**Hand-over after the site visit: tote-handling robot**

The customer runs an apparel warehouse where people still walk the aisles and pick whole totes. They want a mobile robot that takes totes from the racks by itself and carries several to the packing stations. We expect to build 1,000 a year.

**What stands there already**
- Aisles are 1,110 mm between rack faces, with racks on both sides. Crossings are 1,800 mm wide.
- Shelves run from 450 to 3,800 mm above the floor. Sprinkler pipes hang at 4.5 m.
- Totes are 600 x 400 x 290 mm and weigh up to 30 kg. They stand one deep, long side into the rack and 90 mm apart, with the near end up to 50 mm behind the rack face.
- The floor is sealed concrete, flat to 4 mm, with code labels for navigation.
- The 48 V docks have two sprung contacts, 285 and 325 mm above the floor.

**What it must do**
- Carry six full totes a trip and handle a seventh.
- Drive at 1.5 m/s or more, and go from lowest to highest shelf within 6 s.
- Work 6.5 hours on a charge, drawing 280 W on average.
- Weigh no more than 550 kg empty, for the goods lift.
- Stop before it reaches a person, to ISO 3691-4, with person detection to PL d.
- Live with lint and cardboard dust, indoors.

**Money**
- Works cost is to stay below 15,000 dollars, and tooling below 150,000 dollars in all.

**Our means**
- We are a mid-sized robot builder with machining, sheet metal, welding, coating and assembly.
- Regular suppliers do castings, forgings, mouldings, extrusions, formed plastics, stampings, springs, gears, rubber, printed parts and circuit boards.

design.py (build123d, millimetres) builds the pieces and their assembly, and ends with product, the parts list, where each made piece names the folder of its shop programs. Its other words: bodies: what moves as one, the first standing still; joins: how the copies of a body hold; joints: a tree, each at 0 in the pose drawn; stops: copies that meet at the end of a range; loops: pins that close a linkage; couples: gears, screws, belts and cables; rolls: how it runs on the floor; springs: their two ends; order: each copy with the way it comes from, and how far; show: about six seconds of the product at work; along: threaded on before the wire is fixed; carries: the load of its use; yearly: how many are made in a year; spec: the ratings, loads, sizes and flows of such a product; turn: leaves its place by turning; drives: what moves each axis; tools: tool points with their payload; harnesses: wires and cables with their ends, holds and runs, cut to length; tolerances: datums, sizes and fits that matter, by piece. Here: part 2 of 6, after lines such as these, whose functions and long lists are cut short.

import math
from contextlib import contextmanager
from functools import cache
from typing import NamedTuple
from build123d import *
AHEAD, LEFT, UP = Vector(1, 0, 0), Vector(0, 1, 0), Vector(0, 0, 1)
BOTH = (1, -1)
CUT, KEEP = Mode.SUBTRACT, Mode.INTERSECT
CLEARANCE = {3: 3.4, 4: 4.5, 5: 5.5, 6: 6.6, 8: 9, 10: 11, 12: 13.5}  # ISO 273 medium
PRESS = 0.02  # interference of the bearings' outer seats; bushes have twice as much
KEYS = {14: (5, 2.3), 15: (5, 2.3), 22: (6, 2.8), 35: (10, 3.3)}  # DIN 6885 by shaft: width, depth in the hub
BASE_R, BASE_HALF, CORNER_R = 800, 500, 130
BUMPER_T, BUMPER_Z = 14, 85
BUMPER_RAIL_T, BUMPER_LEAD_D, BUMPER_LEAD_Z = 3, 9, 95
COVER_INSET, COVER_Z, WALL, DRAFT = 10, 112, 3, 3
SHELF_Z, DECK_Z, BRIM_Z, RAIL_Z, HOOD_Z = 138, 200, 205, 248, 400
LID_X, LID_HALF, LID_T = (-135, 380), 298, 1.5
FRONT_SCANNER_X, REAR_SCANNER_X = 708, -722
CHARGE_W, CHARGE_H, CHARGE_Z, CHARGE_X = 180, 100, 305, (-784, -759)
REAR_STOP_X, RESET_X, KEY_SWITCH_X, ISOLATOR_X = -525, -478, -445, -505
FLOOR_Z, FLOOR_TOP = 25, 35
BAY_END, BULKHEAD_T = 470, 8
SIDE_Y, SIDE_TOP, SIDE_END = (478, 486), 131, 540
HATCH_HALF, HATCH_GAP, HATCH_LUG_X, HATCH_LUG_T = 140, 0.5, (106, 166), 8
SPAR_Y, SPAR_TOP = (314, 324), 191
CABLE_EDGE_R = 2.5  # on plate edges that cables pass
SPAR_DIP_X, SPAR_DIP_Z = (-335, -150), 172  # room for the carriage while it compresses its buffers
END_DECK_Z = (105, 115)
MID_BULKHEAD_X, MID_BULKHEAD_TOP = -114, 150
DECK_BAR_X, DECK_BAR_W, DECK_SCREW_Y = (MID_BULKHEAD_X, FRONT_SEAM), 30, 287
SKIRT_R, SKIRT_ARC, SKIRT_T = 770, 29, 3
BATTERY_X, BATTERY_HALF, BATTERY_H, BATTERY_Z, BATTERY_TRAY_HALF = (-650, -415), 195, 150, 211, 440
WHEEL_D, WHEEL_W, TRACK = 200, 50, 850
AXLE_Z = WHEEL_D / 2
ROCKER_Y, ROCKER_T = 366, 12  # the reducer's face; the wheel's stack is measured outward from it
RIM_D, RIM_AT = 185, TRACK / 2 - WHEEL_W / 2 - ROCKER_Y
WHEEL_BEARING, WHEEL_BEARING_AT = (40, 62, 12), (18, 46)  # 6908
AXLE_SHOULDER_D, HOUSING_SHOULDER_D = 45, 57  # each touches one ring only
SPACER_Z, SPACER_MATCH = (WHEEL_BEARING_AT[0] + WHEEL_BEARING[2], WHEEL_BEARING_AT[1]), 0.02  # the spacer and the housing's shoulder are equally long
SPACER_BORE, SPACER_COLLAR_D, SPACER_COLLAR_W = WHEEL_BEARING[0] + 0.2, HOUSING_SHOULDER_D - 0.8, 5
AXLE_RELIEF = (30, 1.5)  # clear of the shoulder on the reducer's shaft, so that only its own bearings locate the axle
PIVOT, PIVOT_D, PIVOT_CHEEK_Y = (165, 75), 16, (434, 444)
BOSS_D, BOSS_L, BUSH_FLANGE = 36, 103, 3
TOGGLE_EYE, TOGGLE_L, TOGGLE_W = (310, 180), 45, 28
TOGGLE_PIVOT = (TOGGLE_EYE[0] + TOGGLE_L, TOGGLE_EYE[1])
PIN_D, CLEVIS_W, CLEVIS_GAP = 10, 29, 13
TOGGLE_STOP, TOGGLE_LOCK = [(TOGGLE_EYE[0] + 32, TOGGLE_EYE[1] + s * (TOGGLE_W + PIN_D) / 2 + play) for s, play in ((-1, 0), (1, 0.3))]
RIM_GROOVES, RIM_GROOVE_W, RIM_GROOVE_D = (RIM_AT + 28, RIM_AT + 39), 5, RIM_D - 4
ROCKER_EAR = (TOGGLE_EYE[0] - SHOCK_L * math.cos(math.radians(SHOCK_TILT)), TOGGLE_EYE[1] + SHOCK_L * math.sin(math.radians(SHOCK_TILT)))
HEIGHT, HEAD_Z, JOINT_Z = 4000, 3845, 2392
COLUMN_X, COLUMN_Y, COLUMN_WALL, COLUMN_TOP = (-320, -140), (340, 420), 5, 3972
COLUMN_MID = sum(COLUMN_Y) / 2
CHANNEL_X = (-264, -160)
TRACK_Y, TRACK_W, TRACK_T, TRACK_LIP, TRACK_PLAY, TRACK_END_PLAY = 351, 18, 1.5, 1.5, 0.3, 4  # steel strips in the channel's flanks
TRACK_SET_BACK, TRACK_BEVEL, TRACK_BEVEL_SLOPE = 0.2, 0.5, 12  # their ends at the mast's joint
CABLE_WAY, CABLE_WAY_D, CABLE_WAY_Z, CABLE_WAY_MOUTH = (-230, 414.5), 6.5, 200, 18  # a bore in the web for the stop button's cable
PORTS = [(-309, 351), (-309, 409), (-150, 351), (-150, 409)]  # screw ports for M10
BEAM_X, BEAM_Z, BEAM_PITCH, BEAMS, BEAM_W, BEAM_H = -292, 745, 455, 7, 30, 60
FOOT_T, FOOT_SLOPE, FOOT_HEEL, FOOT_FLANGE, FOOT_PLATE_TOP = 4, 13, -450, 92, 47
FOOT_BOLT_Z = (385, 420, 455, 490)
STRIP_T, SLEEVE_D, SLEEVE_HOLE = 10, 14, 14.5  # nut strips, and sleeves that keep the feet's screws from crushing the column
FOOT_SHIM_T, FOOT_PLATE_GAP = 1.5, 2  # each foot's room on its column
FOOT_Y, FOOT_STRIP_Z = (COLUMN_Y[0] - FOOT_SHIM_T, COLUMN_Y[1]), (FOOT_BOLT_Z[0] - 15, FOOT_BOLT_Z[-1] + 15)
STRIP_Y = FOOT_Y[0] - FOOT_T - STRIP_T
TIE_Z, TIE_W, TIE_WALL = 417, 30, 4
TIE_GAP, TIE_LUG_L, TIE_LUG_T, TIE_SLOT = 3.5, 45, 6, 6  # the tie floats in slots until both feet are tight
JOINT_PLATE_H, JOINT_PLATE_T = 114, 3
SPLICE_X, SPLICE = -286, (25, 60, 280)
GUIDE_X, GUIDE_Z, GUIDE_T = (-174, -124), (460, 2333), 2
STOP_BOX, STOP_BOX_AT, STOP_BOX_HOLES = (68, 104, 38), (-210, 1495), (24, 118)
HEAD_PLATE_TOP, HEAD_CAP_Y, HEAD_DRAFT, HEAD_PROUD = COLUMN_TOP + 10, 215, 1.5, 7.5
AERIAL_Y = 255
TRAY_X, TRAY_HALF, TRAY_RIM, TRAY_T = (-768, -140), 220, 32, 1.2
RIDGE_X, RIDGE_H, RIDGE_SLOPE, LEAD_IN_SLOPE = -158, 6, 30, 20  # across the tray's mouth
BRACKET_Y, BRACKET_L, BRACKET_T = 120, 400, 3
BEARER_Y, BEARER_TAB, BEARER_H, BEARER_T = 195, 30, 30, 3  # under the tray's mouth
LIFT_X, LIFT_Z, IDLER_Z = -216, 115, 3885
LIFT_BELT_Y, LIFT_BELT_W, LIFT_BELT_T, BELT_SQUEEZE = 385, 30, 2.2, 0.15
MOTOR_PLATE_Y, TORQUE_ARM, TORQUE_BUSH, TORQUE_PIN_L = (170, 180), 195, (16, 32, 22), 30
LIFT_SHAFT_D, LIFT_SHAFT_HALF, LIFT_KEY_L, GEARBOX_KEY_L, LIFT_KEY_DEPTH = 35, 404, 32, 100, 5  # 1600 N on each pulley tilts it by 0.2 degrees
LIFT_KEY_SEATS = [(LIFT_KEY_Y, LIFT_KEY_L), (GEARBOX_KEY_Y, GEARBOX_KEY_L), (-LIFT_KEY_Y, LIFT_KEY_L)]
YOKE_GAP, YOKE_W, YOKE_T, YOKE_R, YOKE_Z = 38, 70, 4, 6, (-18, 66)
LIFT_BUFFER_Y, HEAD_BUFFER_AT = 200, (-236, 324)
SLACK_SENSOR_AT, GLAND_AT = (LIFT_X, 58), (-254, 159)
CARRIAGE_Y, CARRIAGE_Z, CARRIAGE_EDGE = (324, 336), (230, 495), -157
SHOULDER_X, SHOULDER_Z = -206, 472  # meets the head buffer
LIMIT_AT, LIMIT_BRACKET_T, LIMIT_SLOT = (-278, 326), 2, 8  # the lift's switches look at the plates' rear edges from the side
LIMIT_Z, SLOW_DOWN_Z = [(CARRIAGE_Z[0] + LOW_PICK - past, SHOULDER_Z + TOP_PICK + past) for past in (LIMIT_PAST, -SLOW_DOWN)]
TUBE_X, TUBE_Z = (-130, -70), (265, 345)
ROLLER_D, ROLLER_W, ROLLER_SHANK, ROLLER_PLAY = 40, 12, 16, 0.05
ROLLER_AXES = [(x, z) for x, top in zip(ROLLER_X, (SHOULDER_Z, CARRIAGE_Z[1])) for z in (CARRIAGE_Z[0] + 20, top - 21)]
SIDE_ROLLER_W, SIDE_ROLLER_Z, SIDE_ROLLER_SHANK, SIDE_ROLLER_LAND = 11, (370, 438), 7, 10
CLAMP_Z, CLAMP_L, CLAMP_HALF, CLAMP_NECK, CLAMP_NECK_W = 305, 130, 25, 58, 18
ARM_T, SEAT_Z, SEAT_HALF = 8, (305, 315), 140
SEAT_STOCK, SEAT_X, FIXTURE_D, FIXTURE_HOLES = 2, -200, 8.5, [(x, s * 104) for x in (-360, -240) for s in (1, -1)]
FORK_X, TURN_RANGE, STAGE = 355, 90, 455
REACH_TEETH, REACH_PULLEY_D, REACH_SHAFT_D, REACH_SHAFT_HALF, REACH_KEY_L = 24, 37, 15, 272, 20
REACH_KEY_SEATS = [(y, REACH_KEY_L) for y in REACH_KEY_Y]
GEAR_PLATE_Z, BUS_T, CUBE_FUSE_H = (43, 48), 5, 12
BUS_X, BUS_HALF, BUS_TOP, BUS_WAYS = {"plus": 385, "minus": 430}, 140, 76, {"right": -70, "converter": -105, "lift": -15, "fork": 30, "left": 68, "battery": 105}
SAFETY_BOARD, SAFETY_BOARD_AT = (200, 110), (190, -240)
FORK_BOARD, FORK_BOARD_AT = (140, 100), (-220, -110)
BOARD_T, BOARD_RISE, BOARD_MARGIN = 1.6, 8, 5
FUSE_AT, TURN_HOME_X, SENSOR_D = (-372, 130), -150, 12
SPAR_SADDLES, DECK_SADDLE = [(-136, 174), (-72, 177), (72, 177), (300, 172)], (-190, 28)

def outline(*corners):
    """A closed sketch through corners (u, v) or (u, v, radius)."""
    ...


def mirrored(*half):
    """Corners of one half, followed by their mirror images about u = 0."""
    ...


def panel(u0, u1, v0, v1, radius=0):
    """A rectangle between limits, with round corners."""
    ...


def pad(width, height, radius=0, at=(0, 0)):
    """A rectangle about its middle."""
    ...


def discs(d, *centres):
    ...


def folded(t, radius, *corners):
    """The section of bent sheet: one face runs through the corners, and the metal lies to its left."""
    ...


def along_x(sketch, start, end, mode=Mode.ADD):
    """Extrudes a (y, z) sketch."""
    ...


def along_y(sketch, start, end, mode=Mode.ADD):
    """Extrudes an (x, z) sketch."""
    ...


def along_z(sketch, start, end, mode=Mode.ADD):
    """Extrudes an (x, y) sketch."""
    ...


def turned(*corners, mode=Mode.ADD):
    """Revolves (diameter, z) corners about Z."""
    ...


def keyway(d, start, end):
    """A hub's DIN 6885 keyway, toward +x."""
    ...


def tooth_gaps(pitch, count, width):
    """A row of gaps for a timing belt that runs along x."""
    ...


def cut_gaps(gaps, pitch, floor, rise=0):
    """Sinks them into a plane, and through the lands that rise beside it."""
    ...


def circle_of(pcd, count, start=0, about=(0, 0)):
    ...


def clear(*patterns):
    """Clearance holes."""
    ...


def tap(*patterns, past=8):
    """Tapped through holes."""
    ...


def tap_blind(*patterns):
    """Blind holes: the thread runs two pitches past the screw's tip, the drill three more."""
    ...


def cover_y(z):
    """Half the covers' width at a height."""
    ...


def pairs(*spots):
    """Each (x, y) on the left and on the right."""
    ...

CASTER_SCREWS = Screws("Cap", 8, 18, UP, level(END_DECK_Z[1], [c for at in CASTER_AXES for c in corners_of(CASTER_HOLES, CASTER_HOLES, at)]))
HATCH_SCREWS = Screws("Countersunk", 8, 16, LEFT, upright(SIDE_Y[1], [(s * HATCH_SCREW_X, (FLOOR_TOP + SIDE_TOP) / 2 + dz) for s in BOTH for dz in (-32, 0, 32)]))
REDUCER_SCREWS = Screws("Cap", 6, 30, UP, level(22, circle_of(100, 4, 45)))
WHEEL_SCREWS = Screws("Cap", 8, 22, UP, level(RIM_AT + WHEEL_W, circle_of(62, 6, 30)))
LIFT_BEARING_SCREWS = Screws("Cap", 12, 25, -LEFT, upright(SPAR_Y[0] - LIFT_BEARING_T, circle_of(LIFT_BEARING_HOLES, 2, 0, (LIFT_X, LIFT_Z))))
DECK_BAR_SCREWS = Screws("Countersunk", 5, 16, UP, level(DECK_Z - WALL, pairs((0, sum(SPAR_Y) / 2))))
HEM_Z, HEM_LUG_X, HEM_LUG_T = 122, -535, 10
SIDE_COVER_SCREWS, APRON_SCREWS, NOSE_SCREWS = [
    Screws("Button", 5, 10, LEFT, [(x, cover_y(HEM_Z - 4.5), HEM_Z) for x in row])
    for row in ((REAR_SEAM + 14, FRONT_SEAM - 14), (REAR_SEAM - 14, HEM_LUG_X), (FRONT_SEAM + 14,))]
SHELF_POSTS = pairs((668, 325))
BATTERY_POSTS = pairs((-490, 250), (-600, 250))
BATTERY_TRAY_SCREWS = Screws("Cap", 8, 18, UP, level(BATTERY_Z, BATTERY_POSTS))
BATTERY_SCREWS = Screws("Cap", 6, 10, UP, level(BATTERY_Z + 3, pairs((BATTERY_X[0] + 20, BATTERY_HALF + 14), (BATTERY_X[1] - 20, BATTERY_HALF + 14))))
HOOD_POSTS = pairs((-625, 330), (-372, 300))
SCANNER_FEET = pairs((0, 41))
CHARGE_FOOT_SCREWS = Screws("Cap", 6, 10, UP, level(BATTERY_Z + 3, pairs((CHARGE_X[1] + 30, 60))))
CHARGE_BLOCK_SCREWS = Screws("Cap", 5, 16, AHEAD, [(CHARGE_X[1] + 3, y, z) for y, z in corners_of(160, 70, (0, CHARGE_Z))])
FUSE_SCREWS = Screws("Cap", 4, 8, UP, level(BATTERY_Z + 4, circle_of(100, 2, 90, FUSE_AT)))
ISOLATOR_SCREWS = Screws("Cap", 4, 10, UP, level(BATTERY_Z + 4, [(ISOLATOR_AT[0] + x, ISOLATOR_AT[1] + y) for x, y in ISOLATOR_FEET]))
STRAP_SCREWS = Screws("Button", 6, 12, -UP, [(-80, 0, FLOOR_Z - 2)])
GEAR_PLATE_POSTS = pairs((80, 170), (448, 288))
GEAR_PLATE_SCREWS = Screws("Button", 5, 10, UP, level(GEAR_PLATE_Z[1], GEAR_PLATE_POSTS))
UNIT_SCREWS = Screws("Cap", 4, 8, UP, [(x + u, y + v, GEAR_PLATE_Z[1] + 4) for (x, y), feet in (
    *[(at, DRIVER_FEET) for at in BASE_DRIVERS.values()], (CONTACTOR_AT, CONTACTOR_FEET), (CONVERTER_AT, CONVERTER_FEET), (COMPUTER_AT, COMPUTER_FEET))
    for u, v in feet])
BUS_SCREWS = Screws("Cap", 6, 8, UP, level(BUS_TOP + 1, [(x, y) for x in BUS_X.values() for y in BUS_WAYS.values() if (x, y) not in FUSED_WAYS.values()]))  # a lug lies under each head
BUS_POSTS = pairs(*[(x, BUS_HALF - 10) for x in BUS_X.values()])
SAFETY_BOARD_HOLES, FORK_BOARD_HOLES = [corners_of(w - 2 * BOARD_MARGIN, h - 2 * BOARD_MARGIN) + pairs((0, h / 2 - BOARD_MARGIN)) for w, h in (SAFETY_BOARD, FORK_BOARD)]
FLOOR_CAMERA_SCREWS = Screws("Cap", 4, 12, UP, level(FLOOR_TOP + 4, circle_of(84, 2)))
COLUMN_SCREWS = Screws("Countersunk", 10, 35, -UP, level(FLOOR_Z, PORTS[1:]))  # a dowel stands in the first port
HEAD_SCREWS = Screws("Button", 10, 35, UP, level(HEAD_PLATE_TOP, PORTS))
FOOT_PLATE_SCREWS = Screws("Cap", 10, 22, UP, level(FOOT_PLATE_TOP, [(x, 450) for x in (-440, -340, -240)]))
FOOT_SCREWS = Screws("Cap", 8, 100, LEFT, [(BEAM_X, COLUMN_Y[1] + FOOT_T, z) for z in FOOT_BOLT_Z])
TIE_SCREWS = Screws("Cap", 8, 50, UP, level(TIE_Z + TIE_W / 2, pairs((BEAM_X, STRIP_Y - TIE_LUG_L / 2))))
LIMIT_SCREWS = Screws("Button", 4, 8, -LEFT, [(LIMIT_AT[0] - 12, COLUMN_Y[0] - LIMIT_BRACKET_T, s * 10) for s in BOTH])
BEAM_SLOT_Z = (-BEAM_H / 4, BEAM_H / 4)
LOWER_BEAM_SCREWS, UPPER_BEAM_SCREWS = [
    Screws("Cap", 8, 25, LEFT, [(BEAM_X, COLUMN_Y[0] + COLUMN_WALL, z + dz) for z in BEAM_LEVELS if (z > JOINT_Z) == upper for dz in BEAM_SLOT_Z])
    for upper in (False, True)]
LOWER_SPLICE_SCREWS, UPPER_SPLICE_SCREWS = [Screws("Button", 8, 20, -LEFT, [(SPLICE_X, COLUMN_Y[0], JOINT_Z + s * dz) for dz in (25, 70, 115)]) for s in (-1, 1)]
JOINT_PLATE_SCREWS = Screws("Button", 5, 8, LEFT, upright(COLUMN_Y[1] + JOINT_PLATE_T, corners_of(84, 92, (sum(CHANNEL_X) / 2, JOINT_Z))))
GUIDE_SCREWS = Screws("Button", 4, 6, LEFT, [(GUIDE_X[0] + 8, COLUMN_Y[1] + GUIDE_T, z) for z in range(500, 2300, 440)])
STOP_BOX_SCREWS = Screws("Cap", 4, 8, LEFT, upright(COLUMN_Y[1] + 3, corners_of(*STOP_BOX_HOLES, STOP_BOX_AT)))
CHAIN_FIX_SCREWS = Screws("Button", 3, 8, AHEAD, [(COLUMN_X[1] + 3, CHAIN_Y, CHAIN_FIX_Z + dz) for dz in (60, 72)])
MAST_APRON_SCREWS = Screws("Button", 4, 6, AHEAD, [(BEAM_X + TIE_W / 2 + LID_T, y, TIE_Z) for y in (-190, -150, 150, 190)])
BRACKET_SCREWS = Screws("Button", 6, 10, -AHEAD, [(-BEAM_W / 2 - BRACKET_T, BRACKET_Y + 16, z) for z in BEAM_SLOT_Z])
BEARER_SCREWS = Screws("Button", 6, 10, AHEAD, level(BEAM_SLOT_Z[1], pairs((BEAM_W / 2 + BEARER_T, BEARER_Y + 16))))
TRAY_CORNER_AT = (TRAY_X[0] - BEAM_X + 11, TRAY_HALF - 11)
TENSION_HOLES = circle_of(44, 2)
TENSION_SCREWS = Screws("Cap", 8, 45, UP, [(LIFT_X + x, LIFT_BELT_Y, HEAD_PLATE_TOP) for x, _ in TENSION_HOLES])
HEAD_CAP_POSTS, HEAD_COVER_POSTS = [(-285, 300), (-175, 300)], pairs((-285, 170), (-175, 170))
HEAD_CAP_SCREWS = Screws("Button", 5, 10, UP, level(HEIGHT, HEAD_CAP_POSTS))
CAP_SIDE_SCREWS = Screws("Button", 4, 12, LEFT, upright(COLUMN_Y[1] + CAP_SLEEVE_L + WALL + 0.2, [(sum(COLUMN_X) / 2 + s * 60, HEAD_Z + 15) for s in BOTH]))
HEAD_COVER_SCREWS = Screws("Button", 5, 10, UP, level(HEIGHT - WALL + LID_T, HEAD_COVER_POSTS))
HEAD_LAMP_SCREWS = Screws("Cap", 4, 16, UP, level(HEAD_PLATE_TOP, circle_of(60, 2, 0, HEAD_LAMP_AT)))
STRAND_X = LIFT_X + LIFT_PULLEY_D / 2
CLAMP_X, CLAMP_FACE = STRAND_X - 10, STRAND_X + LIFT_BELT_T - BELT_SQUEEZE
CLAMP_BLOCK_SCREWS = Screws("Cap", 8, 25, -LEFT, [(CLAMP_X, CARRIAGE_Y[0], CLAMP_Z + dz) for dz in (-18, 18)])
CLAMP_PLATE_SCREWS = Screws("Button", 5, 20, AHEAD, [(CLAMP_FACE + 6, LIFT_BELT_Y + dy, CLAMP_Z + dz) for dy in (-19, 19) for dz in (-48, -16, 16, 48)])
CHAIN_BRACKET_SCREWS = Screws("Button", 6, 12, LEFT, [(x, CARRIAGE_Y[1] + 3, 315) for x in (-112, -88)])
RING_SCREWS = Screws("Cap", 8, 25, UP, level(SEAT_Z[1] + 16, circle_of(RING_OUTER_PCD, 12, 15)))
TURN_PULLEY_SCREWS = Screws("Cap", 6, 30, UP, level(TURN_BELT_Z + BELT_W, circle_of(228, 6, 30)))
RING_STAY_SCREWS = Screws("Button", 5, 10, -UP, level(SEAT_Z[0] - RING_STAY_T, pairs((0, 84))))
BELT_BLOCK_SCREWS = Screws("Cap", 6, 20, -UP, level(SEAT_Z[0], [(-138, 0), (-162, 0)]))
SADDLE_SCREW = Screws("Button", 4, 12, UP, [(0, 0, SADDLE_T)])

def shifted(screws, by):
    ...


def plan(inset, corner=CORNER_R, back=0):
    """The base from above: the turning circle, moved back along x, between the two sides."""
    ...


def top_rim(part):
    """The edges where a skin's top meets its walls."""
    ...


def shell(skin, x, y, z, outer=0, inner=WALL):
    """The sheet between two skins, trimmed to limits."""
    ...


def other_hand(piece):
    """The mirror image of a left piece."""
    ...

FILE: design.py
def make_charging_bracket():
    x = CHARGE_X[1]
    with BuildPart() as part:
        along_y(folded(3, 3, (x, CHARGE_Z + 45), (x, BATTERY_Z), (x + 45, BATTERY_Z)), -CHARGE_W / 2, CHARGE_W / 2)
        along_x(pad(140, 72, 6, (0, CHARGE_Z)), x, x + 3, CUT)
        clear(CHARGE_BLOCK_SCREWS, CHARGE_FOOT_SCREWS)
    return part.part


# ================================================================ Chassis: laser-cut plates, MIG welded in a jig
def make_floor_plate():
    end = BAY_END + BULKHEAD_T
    with BuildPart() as part:
        along_z(discs(2 * (SKIRT_R - SKIRT_T)), FLOOR_Z, FLOOR_TOP)
        along_z(pad(2 * BASE_R, 2 * SPAR_Y[1]), FLOOR_Z, FLOOR_TOP, KEEP)
        along_z(pad(2 * end, 2 * SIDE_Y[1]), FLOOR_Z, FLOOR_TOP)
        for s in BOTH:
            along_z(panel(-90, 90, s * (TRACK / 2 - 38), s * BASE_HALF, 10), FLOOR_Z, FLOOR_TOP, CUT)  # the wheel comes off outward
            along_z(pad(180, 520, 30, (s * 595, 0)) + pad(130, 190, 30, (-15, s * 175)), FLOOR_Z, FLOOR_TOP, CUT)
            clear(COLUMN_SCREWS.side(s))
            tap(FOOT_PLATE_SCREWS.side(s))
        for x0, x1, y1 in ((110, 420, 250), (-430, -160, 130)):
            along_z(panel(x0, x1, -250, y1, 40), FLOOR_Z, FLOOR_TOP, CUT)
        along_z(discs(56), FLOOR_Z, FLOOR_TOP, CUT)  # the floor camera's view
        along_z(discs(5, *GEAR_PLATE_POSTS), FLOOR_Z, FLOOR_TOP, CUT)
        along_z(discs(DOWEL_D, *pairs(PORTS[0])), FLOOR_Z, FLOOR_TOP, CUT)
        tap(FLOOR_CAMERA_SCREWS, STRAP_SCREWS)
    return part.part


def make_front_side_plate():
    start = HATCH_HALF + HATCH_GAP
    with BuildPart() as part:
        along_y(outline((start, FLOOR_TOP), (BAY_END, FLOOR_TOP), (BAY_END, END_DECK_Z[1]), (BAY_END - 30, END_DECK_Z[1]), (BAY_END - 46, SIDE_TOP), (start, SIDE_TOP)), *SIDE_Y)
        along_y(panel(BAY_END, SIDE_END, FLOOR_TOP, BUMPER_Z), *SIDE_Y)  # runs on to the caster
        tap(SIDE_COVER_SCREWS, NOSE_SCREWS)
    return part.part


def make_rear_side_plate():
    with BuildPart() as part:
        along_y(panel(-BAY_END, -HATCH_HALF - HATCH_GAP, FLOOR_TOP, SIDE_TOP), *SIDE_Y)
        along_y(panel(-SIDE_END, -BAY_END, FLOOR_TOP, BUMPER_Z), *SIDE_Y)
        tap(SIDE_COVER_SCREWS, APRON_SCREWS)
    return part.part


def make_hem_lug():
    """Stands on the rear deck, inside the shelf's edge, and takes the apron's corner screw."""
    y0, y1, z = SIDE_Y[1] - 16, SIDE_Y[1], END_DECK_Z[1]
    with BuildPart() as part:
        along_x(outline((y0, z), (y1, z), (y1, HEM_Z + 3), (y1 - 3, HEM_Z + 8), (y0, HEM_Z + 8)), -HEM_LUG_T / 2, HEM_LUG_T / 2)
        along_y(discs(APRON_SCREWS.d, (0, HEM_Z)), y0, y1, CUT)
    return part.part


def make_wheel_hatch():
    """Splices the side plates, flush with them; the wheel is changed through it."""
    with BuildPart() as part:
        along_y(panel(-HATCH_HALF, HATCH_HALF, FLOOR_TOP, SIDE_TOP), *SIDE_Y)
        clear(HATCH_SCREWS)
    return part.part


def make_hatch_lug():
    """y from its middle."""
    with BuildPart() as part:
        along_z(panel(*HATCH_LUG_X, -HATCH_LUG_T / 2, HATCH_LUG_T / 2), FLOOR_TOP, SIDE_TOP)
        along_y(discs(HATCH_SCREWS.d, *[(x, z) for x, _, z in HATCH_SCREWS.seats if x > 0]), -HATCH_LUG_T, HATCH_LUG_T, CUT)
    return part.part


def make_spar():
    with BuildPart() as part:
        along_y(panel(-BAY_END, BAY_END, FLOOR_TOP, SPAR_TOP), *SPAR_Y)
        along_y(panel(-56, 56, FLOOR_TOP + 11, 300, 20), *SPAR_Y, CUT)  # wheel gearmotor
        along_y(panel(LIFT_X - 20, LIFT_X + 20, LIFT_Z - 20, 300, 19), *SPAR_Y, CUT)  # lift shaft
        along_y(panel(*SPAR_DIP_X, SPAR_DIP_Z, 300, 6), *SPAR_Y, CUT)
        fillet([edge for edge in part.edges().filter_by(Axis.Z) if abs(edge.center().X) < BAY_END - 1], CABLE_EDGE_R)  # all round the openings
        along_y(discs(PIVOT_D, PIVOT), *SPAR_Y, CUT)
        along_y(discs(SENSOR_D, SLACK_SENSOR_AT, GLAND_AT), *SPAR_Y, CUT)
        along_y(discs(SADDLE_SCREW.d, *SPAR_SADDLES), *SPAR_Y, CUT)
        tap(LIFT_BEARING_SCREWS)
        tap_blind(*[shifted(DECK_BAR_SCREWS, (x, 0, 0)) for x in DECK_BAR_X])
    return part.part


def make_end_bulkhead():
    with BuildPart() as part:
        along_x(panel(-SIDE_Y[0], SIDE_Y[0], FLOOR_TOP, END_DECK_Z[0]), BAY_END, BAY_END + BULKHEAD_T)
    return part.part


def make_mid_bulkhead():
    x = (MID_BULKHEAD_X - BULKHEAD_T / 2, MID_BULKHEAD_X + BULKHEAD_T / 2)
    with BuildPart() as part:
        along_x(panel(-SPAR_Y[0], SPAR_Y[0], FLOOR_TOP, MID_BULKHEAD_TOP), *x)
        along_x(panel(-170, 30, 110, 200, 20), *x, CUT)  # lift motor cables
        for y in (-LIFT_BUFFER_Y, LIFT_BUFFER_Y):  # posts under the lift's buffers
            along_x(panel(y - 22, y + 22, MID_BULKHEAD_TOP, SPAR_TOP), *x)
            along_x(pad(12, 14, 3, (y, SPAR_TOP)), *x, CUT)
    return part.part


def make_end_deck():
    """Carries two casters and a scanner; front and rear share one hole pattern."""
    with BuildPart() as part:
        along_z(plan(BUMPER_T), *END_DECK_Z)
        along_z(panel(BAY_END, 900, -600, 600), *END_DECK_Z, KEEP)
        along_z(panel(505, 665, -225, 225, 30), *END_DECK_Z, CUT)
        clear(CASTER_SCREWS)
        along_z(discs(5, *SHELF_POSTS, *[(x, y) for x in (FRONT_SCANNER_X, -REAR_SCANNER_X) for _, y in SCANNER_FEET]), *END_DECK_Z, CUT)
        along_z(discs(8, *[(-x, y) for x, y in BATTERY_POSTS]), *END_DECK_Z, CUT)
    return part.part


def make_skirt():
    with BuildPart() as part:
        section = Plane.XZ.rotated((0, 0, -SKIRT_ARC)) * panel(SKIRT_R - SKIRT_T, SKIRT_R, FLOOR_Z, END_DECK_Z[0])
        revolve(section, Axis.Z, 2 * SKIRT_ARC)
        along_x(discs(BUMPER_LEAD_D + 3, (0, BUMPER_LEAD_Z)), SKIRT_R - 10, BASE_R, CUT)  # the bumper's lead
    return part.part


def make_bumper_rail():
    with BuildPart() as part:
        along_z(plan(BUMPER_T), BUMPER_Z, END_DECK_Z[0])
        along_z(plan(BUMPER_T + BUMPER_RAIL_T), BUMPER_Z, END_DECK_Z[0], CUT)
        along_z(panel(BAY_END, 900, -600, 600), 0, 200, KEEP)
        along_x(discs(BUMPER_LEAD_D, (0, BUMPER_LEAD_Z)), SKIRT_R, BASE_R, CUT)
    return part.part


def make_motor_plate():
    """Takes the lift gearbox's torque on one pin."""
    x = LIFT_X - TORQUE_ARM
    with BuildPart() as part:
        along_y(outline((-BAY_END, FLOOR_TOP), (x + 25, FLOOR_TOP), (x + 25, LIFT_Z + 25, 10), (x - 20, LIFT_Z + 25, 10), (-BAY_END, END_DECK_Z[0])), *MOTOR_PLATE_Y)
        along_y(discs(12, (x, LIFT_Z)), *MOTOR_PLATE_Y, CUT)
    return part.part


def make_pivot_cheek():
    x, z = PIVOT
    with BuildPart() as part:
        along_y(outline((x - 45, FLOOR_TOP), (x + 45, FLOOR_TOP), (x + 22, z + 22, 12), (x - 22, z + 22, 12)), *PIVOT_CHEEK_Y)
        along_y(discs(12, PIVOT), *PIVOT_CHEEK_Y, CUT)
    return part.part


def make_toggle_tower():
    """Welded in pairs, clamped on a gauge block that keeps the toggle's gap."""
    x, z = TOGGLE_PIVOT
    t = (CLEVIS_W - CLEVIS_GAP) / 2
    with BuildPart() as part:
        along_y(outline((x - 28, FLOOR_TOP), (x + 70, FLOOR_TOP), (x + 12, z + 33, 10), (x - 28, z + 33, 10)), -t / 2, t / 2)
        along_y(discs(PIN_D, TOGGLE_PIVOT, TOGGLE_STOP, TOGGLE_LOCK), -t, t, CUT)
    return part.part


def make_deck_bar():
    with BuildPart() as part:
        along_y(panel(-DECK_BAR_W / 2, DECK_BAR_W / 2, SPAR_TOP, DECK_Z - WALL), -SPAR_Y[1] - 4, SPAR_Y[1] + 4)
        along_z(discs(5, *pairs((-8, DECK_SCREW_Y))), SPAR_TOP, DECK_Z, CUT)
        along_z(discs(8, *pairs((0, LIFT_BUFFER_Y))), SPAR_TOP, DECK_Z, CUT)
        clear(DECK_BAR_SCREWS)
    return part.part


def make_battery_tray():
    """Also the roof of the rear scanner's slot."""
    z = (BRIM_Z, BATTERY_Z)
    with BuildPart() as part:
        along_z(plan(BASE_HALF - cover_y(BRIM_Z) + WALL + 2), *z)
        ear = [(ISOLATOR_X + dx, y, 10) for dx, y in ((38, 312), (38, 414), (-35, 414), (-35, 312))]  # carries the isolator
        along_z(outline((-900, -600), (-588, -600), (-588, -312, 10), (-348, -312, 10), (-348, 312, 10), *ear, (-588, 312, 10), (-588, 600), (-900, 600)), *z, KEEP)
        along_z(panel(-900, 0, -BATTERY_TRAY_HALF, BATTERY_TRAY_HALF), *z, KEEP)  # clear of the rear lamps
        fillet(part.edges().filter_by(Axis.Y).group_by(Axis.X)[-1], CABLE_EDGE_R)  # runs on round the corners, past all cables
        along_z(discs(5, *HOOD_POSTS), *z, CUT)
        clear(BATTERY_TRAY_SCREWS)
        tap(BATTERY_SCREWS, CHARGE_FOOT_SCREWS, FUSE_SCREWS, ISOLATOR_SCREWS)
    return part.part


def make_electronics_plate():
    with BuildPart() as part:
        along_z(panel(68, 460, -302, 302, 8), *GEAR_PLATE_Z)
        along_z(discs(5, *BUS_POSTS), *GEAR_PLATE_Z, CUT)
        along_z(Pos(SAFETY_BOARD_AT) * discs(3, *SAFETY_BOARD_HOLES), *GEAR_PLATE_Z, CUT)
        clear(GEAR_PLATE_SCREWS)
        tap(UNIT_SCREWS)
    return part.part


def make_bus_bar():
    with BuildPart() as part:
        along_y(panel(-7.5, 7.5, -BUS_T, 0), -BUS_HALF, BUS_HALF)
        along_z(discs(CLEARANCE[5], *pairs((0, BUS_HALF - 10))), -BUS_T, 0, CUT)
        along_z(discs(BUS_SCREWS.d, *[(0, y) for y in BUS_WAYS.values()]), -BUS_T, 0, CUT)
    return part.part


def bare_board(size, holes):
    with BuildPart() as part:
        along_z(pad(*size), 0, BOARD_T)
        along_z(discs(3.2, *holes), 0, BOARD_T, CUT)
    return part.part


def make_safety_board():
    return bare_board(SAFETY_BOARD, SAFETY_BOARD_HOLES)


def make_fork_board():
    return bare_board(FORK_BOARD, FORK_BOARD_HOLES)


# ================================================================ Drive wheel; z runs outward from the reducer's face
def make_rocker():
    ear, t = ROCKER_EAR, ROCKER_T / 2
    with BuildPart() as part:
        along_y(outline((-54, 47, 20), (PIVOT[0] + 32, 47, 20), (PIVOT[0] + 32, 100, 30), (ear[0] + 14, 170, 30), (ear[0] + 14, ear[1] + 14, 13),
                        (ear[0] - 16, ear[1] + 14, 13), (100, 154, 30), (-54, 154, 20)), -t, t)
        along_y(discs(80, (0, AXLE_Z)), -t, t, CUT)  # pilot of the 90 frame reducer
        along_y(discs(CLEARANCE[6], *circle_of(100, 4, 45, (0, AXLE_Z))), -t, t, CUT)
        along_y(discs(BOSS_D + 0.2, PIVOT), -t, t, CUT)
        along_y(discs(PIN_D, ear), -t, t, CUT)
    return part.part


def make_rocker_boss():
    end = BOSS_L / 2
    with BuildPart() as part:
        turned((23, -end), (BOSS_D - 1, -end), (BOSS_D, 0.5 - end), (BOSS_D, end - 0.5), (BOSS_D - 1, end), (23, end), (22, end - 0.5), (22, 0.5 - end))
    return part.part


def make_bearing_housing():
    _, outside, width = WHEEL_BEARING
    inner, outer = WHEEL_BEARING_AT
    seat, end = outside - PRESS, outer + width
    with BuildPart() as part:
        turned((outside + 1, 7), (79, 7), (79.96, 7.5), (79.96, ROCKER_T), (112, ROCKER_T), (112, 22), (78, 22), (78, end - 1), (76, end), (outside + 1, end),
               (seat, end - 0.5), (seat, outer), (HOUSING_SHOULDER_D, outer), (HOUSING_SHOULDER_D, inner + width), (seat, inner + width), (seat, 7.5))
        clear(REDUCER_SCREWS)
    return part.part


def make_bearing_spacer():
    """Lies between the inner rings; its collar centres it in the housing until the axle is in."""
    start, end = SPACER_Z
    near, far = (start + end - SPACER_COLLAR_W) / 2, (start + end + SPACER_COLLAR_W) / 2
    with BuildPart() as part:
        turned((SPACER_BORE + 1, start), (AXLE_SHOULDER_D, start), (AXLE_SHOULDER_D, near), (SPACER_COLLAR_D - 2, near), (SPACER_COLLAR_D, near + 1),
               (SPACER_COLLAR_D, far - 1), (SPACER_COLLAR_D - 2, far), (AXLE_SHOULDER_D, far), (AXLE_SHOULDER_D, end), (SPACER_BORE + 1, end),
               (SPACER_BORE, end - 0.5), (SPACER_BORE, start + 0.5))
    return part.part


def make_axle():
    bore, _, width = WHEEL_BEARING
    seat = bore + PRESS / 2  # k5
    inner, shoulder, face = WHEEL_BEARING_AT[0], WHEEL_BEARING_AT[1] + width, RIM_AT + WHEEL_W - 12
    relief, gap = AXLE_RELIEF
    with BuildPart() as part:
        turned((relief, 12), (seat - 2, 12), (seat, 13), (seat, inner - 1.85), (37.5, inner - 1.85), (37.5, inner), (seat, inner),  # groove for DIN 471
               (seat, shoulder), (AXLE_SHOULDER_D, shoulder), (AXLE_SHOULDER_D, shoulder + 2), (80, shoulder + 2), (80, face), (39.96, face), (39.96, face + 7), (38, face + 8),
               (23, face + 8), (22, face + 7.5), (22, 12.5 + gap), (23, 12 + gap), (relief, 12 + gap))
        keyway(22, 0, 100)
        tap(WHEEL_SCREWS, past=3)
    return part.part


RIM_HOLLOW = (167, 164, 9)  # left as cast: diameters at the mouth and at the web, and the web's thickness


def rim_grooves(mode):
    for z in RIM_GROOVES:
        turned((RIM_GROOVE_D, z), (RIM_D, z), (RIM_D, z + RIM_GROOVE_W), (RIM_GROOVE_D, z + RIM_GROOVE_W), mode=mode)


def make_wheel_rim():
    end, (mouth, root, web) = RIM_AT + WHEEL_W, RIM_HOLLOW
    with BuildPart() as part:
        turned((mouth, RIM_AT), (RIM_D, RIM_AT), (RIM_D, end), (40, end), (40, end - 11), (42, end - 12), (86, end - 12), (92, end - web), (root, end - web, 6))
        rim_grooves(CUT)
        clear(WHEEL_SCREWS)
    return part.part


def make_tyre():
    """Moulded onto the blasted and primed rim, and keyed in its grooves."""
    with BuildPart() as part:
        turned((RIM_D, RIM_AT), (WHEEL_D, RIM_AT, 4), (WHEEL_D, RIM_AT + WHEEL_W, 4), (RIM_D, RIM_AT + WHEEL_W))
        rim_grooves(Mode.ADD)
    return part.part


def make_toggle():
    """The short arm that is swung over centre to load the spring."""
    with BuildPart() as part:
        with BuildSketch(Plane.XZ):
            SlotCenterToCenter(TOGGLE_L, TOGGLE_W)
        extrude(amount=ROCKER_T / 2, both=True)
        along_y(discs(PIN_D, *circle_of(TOGGLE_L, 2)), -ROCKER_T, ROCKER_T, CUT)
    return part.part

# ================================================================ Lift drive
def keyed_shaft(d, half, seats, depth):
    """Bright bar along y with DIN 6885 key seats (y, length) toward +z."""
    with BuildPart() as part:
        along_y(discs(d), -half, half)
        with BuildSketch(Plane.XY.offset(d / 2 - depth)):
            for y, length in seats:
                with Locations((0, y)):
                    SlotOverall(length, KEYS[d][0], rotation=90)
        extrude(amount=depth, mode=CUT)
    return part.part


def make_lift_shaft():
    return keyed_shaft(LIFT_SHAFT_D, LIFT_SHAFT_HALF, LIFT_KEY_SEATS, LIFT_KEY_DEPTH)


def make_reach_shaft():
    return keyed_shaft(REACH_SHAFT_D, REACH_SHAFT_HALF, REACH_KEY_SEATS, 3)


def make_idler_yoke():
    half, crown = YOKE_GAP / 2, YOKE_Z[1] - YOKE_T
    with BuildPart() as part:
        along_x(folded(YOKE_T, YOKE_R, (-half, YOKE_Z[0]), (-half, crown), (half, crown), (half, YOKE_Z[0])), -YOKE_W / 2, YOKE_W / 2)
        along_y(discs(15), -40, 40, CUT)
        along_z(discs(CLEARANCE[8], *TENSION_HOLES), 0, YOKE_Z[1], CUT)
    return part.part


def make_tension_bar():
    """Lies in the yoke's crown; the two screws in it set the belt's tension."""
    crown = YOKE_Z[1] - YOKE_T
    with BuildPart() as part:
        along_z(pad(YOKE_W, 25), crown - 10, crown)
        along_z(discs(8, *TENSION_HOLES), 0, crown, CUT)
    return part.part


# ================================================================ Mast
@cache
def column_section():
    """A box behind and a lip in front, with the channel for rollers and belt between them."""
    (x0, x1), (y0, y1), (c0, c1), w = COLUMN_X, COLUMN_Y, CHANNEL_X, COLUMN_WALL
    with BuildSketch(mode=Mode.PRIVATE) as sketch:
        add(outline((x0, y0, 3), (c0, y0, 1), (c0, y1 - w, 2), (c1, y1 - w, 2), (c1, y0, 1), (x1, y0, 3), (x1, y1, 3), (x0, y1, 3)))
        add(outline((x0 + 20, y0 + w), (c0 - 6, y0 + w), (c0 - 6, y1 - w), (x0 + 20, y1 - w), (x0 + 20, y1 - 20, 6), (x0 + w, y1 - 20),
                    (x0 + w, y0 + 20), (x0 + 20, y0 + 20, 6)), mode=CUT)
        add(panel(c1 + 6, x1 - w, y0 + 20, y1 - 20, 2), mode=CUT)
        add(discs(8.5, *PORTS), mode=CUT)
        for x, s in zip(CHANNEL_X, BOTH):  # T-grooves for the track strips
            under, half = x + s * (TRACK_T + TRACK_PLAY), TRACK_W / 2
            add(panel(x - s, under + s * TRACK_LIP, y0, TRACK_Y + half + TRACK_PLAY + TRACK_LIP))
            add(panel(x, under, TRACK_Y - half - TRACK_PLAY, TRACK_Y + half + TRACK_PLAY), mode=CUT)
            add(panel(x, x + s * 10, TRACK_Y - half + TRACK_LIP, TRACK_Y + half - TRACK_LIP), mode=CUT)
        add(pad(CABLE_WAY_D + 4, CABLE_WAY_D + 3, 3, CABLE_WAY))
        add(discs(CABLE_WAY_D, CABLE_WAY), mode=CUT)
    return sketch.sketch


LAMP_LEAD_X, LAMP_LEAD_Z, GROMMET_D, GROMMET_BORE, DOWEL_D, DOWEL_L = -282, (245, 3948), 14, 5.6, 10, 40


@cache
def make_left_lower_column():
    with BuildPart() as part:
        along_z(column_section(), FLOOR_TOP, JOINT_Z)
        tap(COLUMN_SCREWS, past=5)
        along_z(discs(DOWEL_D, *PORTS[2:]), JOINT_Z - DOWEL_L / 2, JOINT_Z, CUT)
        along_z(discs(DOWEL_D + 0.5, PORTS[0]), FLOOR_TOP, FLOOR_Z + DOWEL_L + 3, CUT)
        clear(LOWER_BEAM_SCREWS, LOWER_SPLICE_SCREWS, FOOT_SCREWS)
        along_y(discs(SLEEVE_HOLE, *[(BEAM_X, z) for z in FOOT_BOLT_Z]), COLUMN_MID, COLUMN_Y[1], CUT)
        along_y(discs(14, *[(x, z) for x, _, z in LOWER_BEAM_SCREWS.seats]), COLUMN_MID, COLUMN_Y[1], CUT)  # access to the beams' screws
        along_y(discs(14, (BEAM_X, BEAM_Z - 0.75 * BEAM_H)), COLUMN_MID, COLUMN_Y[1], CUT)  # spare hole under the lowest beam
        along_y(discs(GROMMET_D, (LAMP_LEAD_X, LAMP_LEAD_Z[0])), COLUMN_Y[0], COLUMN_MID, CUT)  # wires in
        along_y(discs(CABLE_WAY_MOUTH, *[(CABLE_WAY[0], z) for z in (CABLE_WAY_Z, STOP_BOX_AT[1])]), COLUMN_MID, COLUMN_Y[1], CUT)  # the stop button's cable
        tap(JOINT_PLATE_SCREWS, GUIDE_SCREWS, STOP_BOX_SCREWS, CHAIN_FIX_SCREWS, *[shifted(LIMIT_SCREWS, (0, 0, z)) for z, _ in (LIMIT_Z, SLOW_DOWN_Z)], past=3)
    return part.part


def make_right_lower_column():
    return other_hand(make_left_lower_column())


@cache
def make_left_upper_column():
    with BuildPart() as part:
        along_z(column_section(), JOINT_Z, COLUMN_TOP)
        tap(HEAD_SCREWS, past=5)
        for port, play in zip(PORTS[2:], (0, 0.3)):  # the inner dowel lines the tracks up
            along_z(discs(DOWEL_D + play, port), JOINT_Z, JOINT_Z + DOWEL_L / 2 + 2, CUT)
        clear(UPPER_BEAM_SCREWS, UPPER_SPLICE_SCREWS)
        along_y(discs(14, *[(x, z) for x, _, z in UPPER_BEAM_SCREWS.seats]), COLUMN_MID, COLUMN_Y[1], CUT)
        along_y(discs(GROMMET_D, (LAMP_LEAD_X, LAMP_LEAD_Z[1])), COLUMN_Y[0], COLUMN_MID, CUT)  # the lamp's lead
        tap(JOINT_PLATE_SCREWS, CAP_SIDE_SCREWS, *[shifted(LIMIT_SCREWS, (0, 0, z)) for _, z in (LIMIT_Z, SLOW_DOWN_Z)], past=3)
    return part.part


def make_right_upper_column():
    return other_hand(make_left_upper_column())


def make_splice_bar():
    """z along the column, y from the face that is screwed."""
    width, depth, length = SPLICE
    with BuildPart() as part:
        along_z(panel(-width / 2, width / 2, 0, depth), -length / 2, length / 2)
        tap_blind(*[shifted(screws, (-SPLICE_X, -COLUMN_Y[0] - COLUMN_WALL, -JOINT_Z)) for screws in (LOWER_SPLICE_SCREWS, UPPER_SPLICE_SCREWS)])
    return part.part


def track_strip(column_length):
    """Hard strip, its running face up; x from its end at the mast's joint, which is bevelled to lead the rollers over.
    It is bonded over 100 there, and the rest floats in its groove."""
    end, ramp = TRACK_END_PLAY - column_length, TRACK_BEVEL / math.tan(math.radians(TRACK_BEVEL_SLOPE))
    with BuildPart() as part:
        along_y(outline((end, 0), (0, 0), (0, TRACK_T - TRACK_BEVEL), (-ramp, TRACK_T), (end, TRACK_T)), -TRACK_W / 2, TRACK_W / 2)
    return part.part


def make_lower_track_strip():
    return track_strip(JOINT_Z - FLOOR_TOP)


def make_upper_track_strip():
    return track_strip(COLUMN_TOP - JOINT_Z)


def make_limit_bracket():
    """z from its switch, so that it serves both sides. It slides in its slots to set the switching point."""
    (x, y), t = LIMIT_AT, LIMIT_BRACKET_T
    with BuildPart() as part:
        along_z(folded(t, t, (x - 22, COLUMN_Y[0] - t), (x, COLUMN_Y[0] - t), (x, y - 12)), -20, 20)
        along_x(discs(SENSOR_D + 0.3, (y, 0)), x, x + t, CUT)
        with BuildSketch(Plane.XZ.offset(-COLUMN_Y[0])):
            with Locations(*[seat[::2] for seat in LIMIT_SCREWS.seats]):
                SlotCenterToCenter(LIMIT_SLOT, CLEARANCE[LIMIT_SCREWS.d], rotation=90)
        extrude(amount=t, mode=CUT)
    return part.part


def make_nut_strip():
    """Welded on the foot's inner flange, it takes the screws that pass through the column; y from its middle."""
    with BuildPart() as part:
        along_z(pad(TIE_W, STRIP_T, 0, (BEAM_X, 0)), *FOOT_STRIP_Z)
        along_y(discs(FOOT_SCREWS.d, *[(BEAM_X, z) for z in FOOT_BOLT_Z]), -STRIP_T, STRIP_T, CUT)
    return part.part


def make_foot_shim():
    """Fills the gap at the foot's inner flange; the fitter picks it from sheets of 0.3 to 2.5. y from its middle."""
    t = FOOT_SHIM_T / 2
    with BuildPart() as part:
        along_y(panel(BEAM_X - TIE_W / 2, BEAM_X + TIE_W / 2, *FOOT_STRIP_Z, 4), -t, t)
        along_y(discs(FOOT_SCREWS.d + 0.5, *[(BEAM_X, z) for z in FOOT_BOLT_Z]), -t, t, CUT)
    return part.part


def make_tie_lug():
    """Welded on the nut strip, under the tie's end; z from its top."""
    with BuildPart() as part:
        with BuildSketch():
            Rectangle(TIE_W, TIE_LUG_L)
            SlotCenterToCenter(TIE_SLOT, CLEARANCE[TIE_SCREWS.d], rotation=90, mode=CUT)
        extrude(amount=-TIE_LUG_T)
    return part.part


def make_joint_plate():
    """Wraps the column's outer and rear faces; z from the joint."""
    with BuildPart() as part:
        section = folded(JOINT_PLATE_T, 3, (COLUMN_X[0], COLUMN_Y[0] + 4), (COLUMN_X[0], COLUMN_Y[1]), (GUIDE_X[1], COLUMN_Y[1]))
        along_z(section, -JOINT_PLATE_H / 2, JOINT_PLATE_H / 2)
        clear(shifted(JOINT_PLATE_SCREWS, (0, 0, -JOINT_Z)))
    return part.part


def make_chain_guide():
    with BuildPart() as part:
        along_z(panel(*GUIDE_X, COLUMN_Y[1], COLUMN_Y[1] + GUIDE_T), *GUIDE_Z)
        along_y(discs(GUIDE_SCREWS.d + 1.5, *[(x, z) for x, _, z in GUIDE_SCREWS.seats]), COLUMN_Y[1], COLUMN_Y[1] + GUIDE_T, CUT)  # wide, for the long row
    return part.part


def make_mast_foot():
    """A channel that leans against the column; y from its middle."""
    half = (FOOT_Y[1] - FOOT_Y[0]) / 2
    slope = math.radians(FOOT_SLOPE)
    heel = Plane((FOOT_HEEL, 0, FOOT_PLATE_TOP + 2), x_dir=(math.cos(slope), 0, -math.sin(slope)), z_dir=(math.sin(slope), 0, math.cos(slope)))
    square = 2 / math.sin(slope)  # the back's ends are cut square to the sheet
    low, high, crown = [heel.from_local_coords((x, 0, z)) for x, z in ((square, 0), (square, 475), (-1, 475))]
    start = heel.from_local_coords((-1, 0, 0))
    with BuildPart() as part:
        extrude(heel * folded(FOOT_T, 4, (FOOT_FLANGE, -half), (FOOT_T, -half), (FOOT_T, half), (FOOT_FLANGE, half)), 520, dir=heel.z_dir)
        along_y(outline((start.X, start.Z), (low.X, low.Z), (COLUMN_X[0], low.Z), (COLUMN_X[0], 345, 10), (BEAM_X + 17, 365, 6), (BEAM_X + 17, high.Z, 6),
                        (high.X, high.Z), (crown.X, crown.Z)), -60, 60, KEEP)
        along_y(discs(36, (COLUMN_X[0], 300)), -60, 60, CUT)
        along_y(discs(CLEARANCE[8], *[(BEAM_X, z) for z in FOOT_BOLT_Z]), -60, 60, CUT)
    return part.part


def make_foot_plate():
    """z from its middle, so that it serves both sides."""
    t = (FOOT_PLATE_TOP - FLOOR_TOP) / 2
    x, y = COLUMN_X[0] - FOOT_PLATE_GAP, COLUMN_Y[1] + FOOT_PLATE_GAP
    with BuildPart() as part:
        along_z(outline((-462, 330, 5), (x, 330, 3), (x, y, 3), (-215, y, 5), (-215, 471, 5), (-462, 471, 5)), -t, t)
        along_z(discs(CLEARANCE[FOOT_PLATE_SCREWS.d] + 1.5, *[seat[:2] for seat in FOOT_PLATE_SCREWS.seats]), -t, t, CUT)
    return part.part


def make_mast_tie():
    half = STRIP_Y - TIE_GAP
    with BuildPart() as part:
        along_y(pad(TIE_W, TIE_W, 0, (BEAM_X, TIE_Z)), -half, half)
        along_y(pad(TIE_W - 2 * TIE_WALL, TIE_W - 2 * TIE_WALL, 0, (BEAM_X, TIE_Z)), -half, half, CUT)
        along_z(discs(6, *pairs((BEAM_X, AERIAL_Y))), TIE_Z - TIE_W, TIE_Z, CUT)
        tap(MAST_APRON_SCREWS, past=0)
        clear(TIE_SCREWS)
    return part.part


@cache
def beam_section():
    """Aluminium profile 30 x 60, slot 8."""
    with BuildSketch(mode=Mode.PRIVATE) as sketch:
        RectangleRounded(BEAM_W, BEAM_H, 2)
        slot = outline(*mirrored((4.1, 1), (4.1, -2.2), (8.2, -2.2), (8.2, -5), (4.2, -9)))
        mouths = [Location((s * BEAM_W / 2, z, 0), -90 * s) for s in BOTH for z in BEAM_SLOT_Z] + [Location((0, s * BEAM_H / 2, 0), 90 - 90 * s) for s in BOTH]
        add([mouth * slot for mouth in mouths], mode=CUT)
        add(discs(6.8, *[(0, z) for z in BEAM_SLOT_Z]), mode=CUT)
        RectangleRounded(24, 9, 2, mode=CUT)
    return sketch.sketch


def make_cross_beam():
    with BuildPart() as part:
        along_y(beam_section(), -COLUMN_Y[0], COLUMN_Y[0])
        for s in BOTH:
            along_y(discs(8, *[(0, z) for z in BEAM_SLOT_Z]), s * COLUMN_Y[0], s * (COLUMN_Y[0] - 24), CUT)
    return part.part


def tray_rim(edge):
    """The section of a rim that is turned up at u = edge and hemmed inward; v from the beam's middle."""
    t, r = TRAY_T, TRAY_T
    with BuildSketch(mode=Mode.PRIVATE) as sketch:
        crown = (edge - t - r, TRAY_RIM - t - r)
        add(discs(2 * (r + t), crown))
        add(discs(2 * r, crown), mode=CUT)
        add(panel(edge - 10, edge + 1, 0, crown[1]), mode=CUT)
        add(panel(crown[0] - r - t, crown[0] - r, crown[1] - 6, crown[1]))
        add(folded(t, r, (edge - 8, 0), (edge, 0), (edge, crown[1])))
    return Pos(0, BEAM_H / 2) * sketch.sketch


def make_tray():
    """x and z from the middle of its beam. The ridge keeps the tote in up to 0.5 g; the fingers draw it over with 180 N."""
    x0, x1, foot = [x - BEAM_X for x in (*TRAY_X, RIDGE_X)]
    z, crest = BEAM_H / 2, foot + RIDGE_H / math.tan(math.radians(RIDGE_SLOPE))
    fall = (x1 - crest) * math.tan(math.radians(LEAD_IN_SLOPE))
    neck = [(foot - 12, TRAY_HALF - 2 * TRAY_T), (foot - 10, TRAY_HALF - 2 * TRAY_T), (foot - 10, TRAY_HALF - 4, 1.5), (foot - 4, TRAY_HALF - 4, 4),
            (foot - 4, TRAY_HALF - 14, 2.5), (foot - 1, TRAY_HALF - 14)]  # round reliefs between rims and ridge
    with BuildPart() as part:
        along_z(panel(x0 + 4, foot - 4, 4 - TRAY_HALF, TRAY_HALF - 4, 4), z, z + TRAY_T)
        along_z(outline(*neck, *[(x, -y, *r) for x, y, *r in reversed(neck)]), z, z + TRAY_T)
        along_x(tray_rim(TRAY_HALF), x0 + 18, foot - 10)
        mirror(about=Plane.XZ)
        along_y(folded(TRAY_T, TRAY_T, (foot - 8, z), (foot, z), (crest, z + RIDGE_H), (x1, z + RIDGE_H - fall)), 14 - TRAY_HALF, TRAY_HALF - 14)
        extrude(Plane.XZ.rotated((0, 0, 180)) * tray_rim(-x0), TRAY_HALF - 18, both=True)
        along_z(discs(4.5, *pairs(TRAY_CORNER_AT)), 0, BEAM_H, CUT)
    return part.part


def make_tray_bearer():
    """A bow on the beam's front that carries the tray under its ridge; it is pushed up against the tray and then screwed."""
    root, top, tab = BEAM_W / 2, BEAM_H / 2, BEARER_Y + BEARER_TAB
    front = RIDGE_X - BEAM_X - 1 - BEARER_T
    with BuildPart() as part:
        along_z(folded(BEARER_T, BEARER_T, (root, tab), (root, BEARER_Y), (front, BEARER_Y), (front, -BEARER_Y), (root, -BEARER_Y), (root, -tab)), -top, top)
        along_y(outline((root + 15, -top), (front + 10, -top), (front + 10, top - BEARER_H), (front - 15, top - BEARER_H, 20)), -tab, tab, CUT)
        clear(BEARER_SCREWS)
    return part.part


@cache
def make_left_tray_bracket():
    t, root, top = BRACKET_T, -BEAM_W / 2, BEAM_H / 2
    tip = root - BRACKET_L
    with BuildPart() as part:
        along_y(outline((root - 6, -top), (root - 6, top - 6), (tip, top - 6), (tip, top - 16, 3), (root - 40, -top, 20)), BRACKET_Y, BRACKET_Y + t)
        along_x(folded(t, t, (BRACKET_Y + 28, top), (BRACKET_Y, top), (BRACKET_Y, top - 8)), tip, root - 8)
        along_z(folded(t, t, (root - 8, BRACKET_Y), (root, BRACKET_Y), (root, BRACKET_Y + 30)), -top, top - 7)
        clear(BRACKET_SCREWS)
    return part.part


def make_right_tray_bracket():
    return other_hand(make_left_tray_bracket())


CORNER_H = TRAY_RIM - TRAY_T


def make_tray_corner():
    """A moulded post that rounds off the gap between two rims; cored from above, screwed from below."""
    with BuildPart() as part:
        turned((3.3, 0), (18, 0), (19, CORNER_H), (14, CORNER_H), (13, 2.5), (8.2, 2.5), (7.8, 11), (3.3, 11))
    return part.part


def make_head_plate():
    z = (COLUMN_TOP, HEAD_PLATE_TOP)
    with BuildPart() as part:
        along_z(panel(*COLUMN_X, -COLUMN_Y[1], COLUMN_Y[1], 4), *z)
        along_z(pad(100, 260, 25, (sum(COLUMN_X) / 2, 0)), *z, CUT)
        along_z(discs(5, *pairs(*HEAD_CAP_POSTS), *HEAD_COVER_POSTS), *z, CUT)
        along_z(discs(8, *pairs(HEAD_BUFFER_AT)), *z, CUT)
        clear(*[screws.side(s) for screws in (HEAD_SCREWS, TENSION_SCREWS, HEAD_LAMP_SCREWS) for s in BOTH])
    return part.part


def make_head_cover():
    x0, x1 = COLUMN_X[0] - 2, COLUMN_X[1] + 2
    low, top = HEAD_Z + 6, HEIGHT - WALL
    with BuildPart() as part:
        along_y(folded(LID_T, 2, (x0, low), (x0, top), (x1, top), (x1, low)), 1 - HEAD_CAP_Y, HEAD_CAP_Y - 1)
        clear(HEAD_COVER_SCREWS)
    return part.part


@cache
def cap_skin(w):
    """x from the column's middle."""
    proud = HEAD_PROUD - w + 20 * math.tan(math.radians(HEAD_DRAFT))
    half = (COLUMN_X[1] - COLUMN_X[0]) / 2 + proud
    with BuildPart(mode=Mode.PRIVATE) as skin:
        extrude(Plane.XY.offset(HEAD_Z - 20) * panel(-half, half, HEAD_CAP_Y - 200, COLUMN_Y[1] + proud, 14 - w), HEIGHT - w - HEAD_Z + 20, taper=HEAD_DRAFT)
        fillet(top_rim(skin), 8 - w)
    return skin.part


def make_head_cap():
    """Opal sheet: the green lamp shines through it."""
    with BuildPart() as part:
        shell(cap_skin, (-200, 200), (HEAD_CAP_Y, 600), (HEAD_Z, HEIGHT + 1))
        clear(*[shifted(screws, (-sum(COLUMN_X) / 2, 0, 0)) for screws in (HEAD_CAP_SCREWS, CAP_SIDE_SCREWS)])
    return part.part


# ================================================================ Carriage
CARRIAGE_MID = sum(CARRIAGE_Y) / 2


def make_carriage_plate():
    """Each roller's eccentric stud turns in a reamed hole and is locked by a nut."""
    (z0, z1), back, edge, nose = CARRIAGE_Z, CHANNEL_X[0] + 1, CARRIAGE_EDGE, TUBE_X[1] + 8
    low, high, land = TUBE_Z[0] - 8, TUBE_Z[1] + 8, CARRIAGE_EDGE - SIDE_ROLLER_LAND
    with BuildPart() as part:
        along_y(outline((back, z0, 3), (edge, z0, 8), (edge, low, 6), (nose, low, 8), (nose, high, 8), (edge, high, 6), (edge, z1, 6),
                        (SHOULDER_X, z1, 8), (SHOULDER_X, SHOULDER_Z, 6), (back, SHOULDER_Z, 3)), *CARRIAGE_Y)
        along_y(discs(ROLLER_SHANK, *ROLLER_AXES), *CARRIAGE_Y, CUT)
        along_y(pad(30, 140, 14, (-226, (z0 + SHOULDER_Z) / 2)), *CARRIAGE_Y, CUT)
        for z in SIDE_ROLLER_Z:
            along_y(panel(land - 20, land, z - 13, z + 13, 3), *CARRIAGE_Y, CUT)
            along_x(discs(SIDE_ROLLER_SHANK, (CARRIAGE_MID, z)), land, edge, CUT)
        clear(CLAMP_BLOCK_SCREWS)
        tap(CHAIN_BRACKET_SCREWS)
    return part.part


def make_carriage_tube():
    with BuildPart() as part:
        along_y(panel(*TUBE_X, *TUBE_Z), -CARRIAGE_Y[0], CARRIAGE_Y[0])
        along_y(panel(TUBE_X[0] + 4, TUBE_X[1] - 4, TUBE_Z[0] + 4, TUBE_Z[1] - 4), -CARRIAGE_Y[0], CARRIAGE_Y[0], CUT)
    return part.part


ARM_HOLE = (-15, 289)


def make_carriage_arm():
    """Along the deck's edge, as deep as the tube at its root and no lower."""
    (z0, z1), root, edge = TUBE_Z, TUBE_X[1], SEAT_Z[1] - 3
    with BuildPart() as part:
        along_y(outline((root, z0), (root + 150, z0, 50), (FORK_X, SEAT_Z[0] - 15, 8), (FORK_X, edge), (FORK_X + SEAT_X - 30, edge, 50), (root + 90, z1, 50), (root, z1)),
                -ARM_T / 2, ARM_T / 2)
        along_y(pad(50, 24, 11, ARM_HOLE), -ARM_T, ARM_T, CUT)  # cables
    return part.part


def make_carriage_deck():
    """x from the fork's pivot. The ring's seat is faced after welding."""
    z = (SEAT_Z[0], SEAT_Z[1] + SEAT_STOCK)
    with BuildPart() as part:
        along_z(panel(TUBE_X[1] - FORK_X, 0, -SEAT_HALF, SEAT_HALF), *z)
        along_z(discs(2 * SEAT_HALF), *z)
        along_z(discs(150), *z, CUT)
        along_z(panel(-380, -215, -85, 85, 30), *z, CUT)
        along_z(panel(SEAT_X, 200, -200, 200), SEAT_Z[1], z[1], CUT)
        along_z(discs(FIXTURE_D, *FIXTURE_HOLES), *z, CUT)
        along_z(discs(SADDLE_SCREW.d, *pairs(DECK_SADDLE)), *z, CUT)
        tap(RING_SCREWS, TURN_PULLEY_SCREWS, RING_STAY_SCREWS)
        clear(BELT_BLOCK_SCREWS)
    return part.part


CLAMP_GAPS, CLAMP_FLOOR = tooth_gaps(8, 16, LIFT_BELT_W + 0.4), Plane((STRAND_X, LIFT_BELT_Y, 0), UP, AHEAD)


def make_clamp_block():
    """z from its middle. Both ends of the belt lie in its groove, with eight teeth each.
    It is closed in the open; its neck then passes down between the front and rear rollers."""
    x1, y1 = CLAMP_FACE, LIFT_BELT_Y + CLAMP_HALF
    with BuildPart() as part:
        along_z(panel(STRAND_X - 20, x1, LIFT_BELT_Y - CLAMP_HALF, y1), -CLAMP_L / 2, CLAMP_L / 2)
        along_z(panel(CLAMP_X - CLAMP_NECK_W / 2, CLAMP_X + CLAMP_NECK_W / 2, CARRIAGE_Y[1], LIFT_BELT_Y), -CLAMP_L / 2, CLAMP_L / 2)
        along_z(pad(2 * (x1 - STRAND_X), LIFT_BELT_W + 1, 0, (x1, LIFT_BELT_Y)), -CLAMP_L, CLAMP_L, CUT)
        for s in BOTH:
            along_x(panel(CARRIAGE_Y[1], LIFT_BELT_Y - CLAMP_HALF, s * CLAMP_NECK / 2, s * CLAMP_L), LIFT_X, x1, CUT)
        cut_gaps(CLAMP_GAPS, 8, CLAMP_FLOOR, LIFT_BELT_T)
        tap_blind(shifted(CLAMP_BLOCK_SCREWS, (0, 0, -CLAMP_Z)))
        tap(shifted(CLAMP_PLATE_SCREWS, (0, 0, -CLAMP_Z)), past=12)
    return part.part
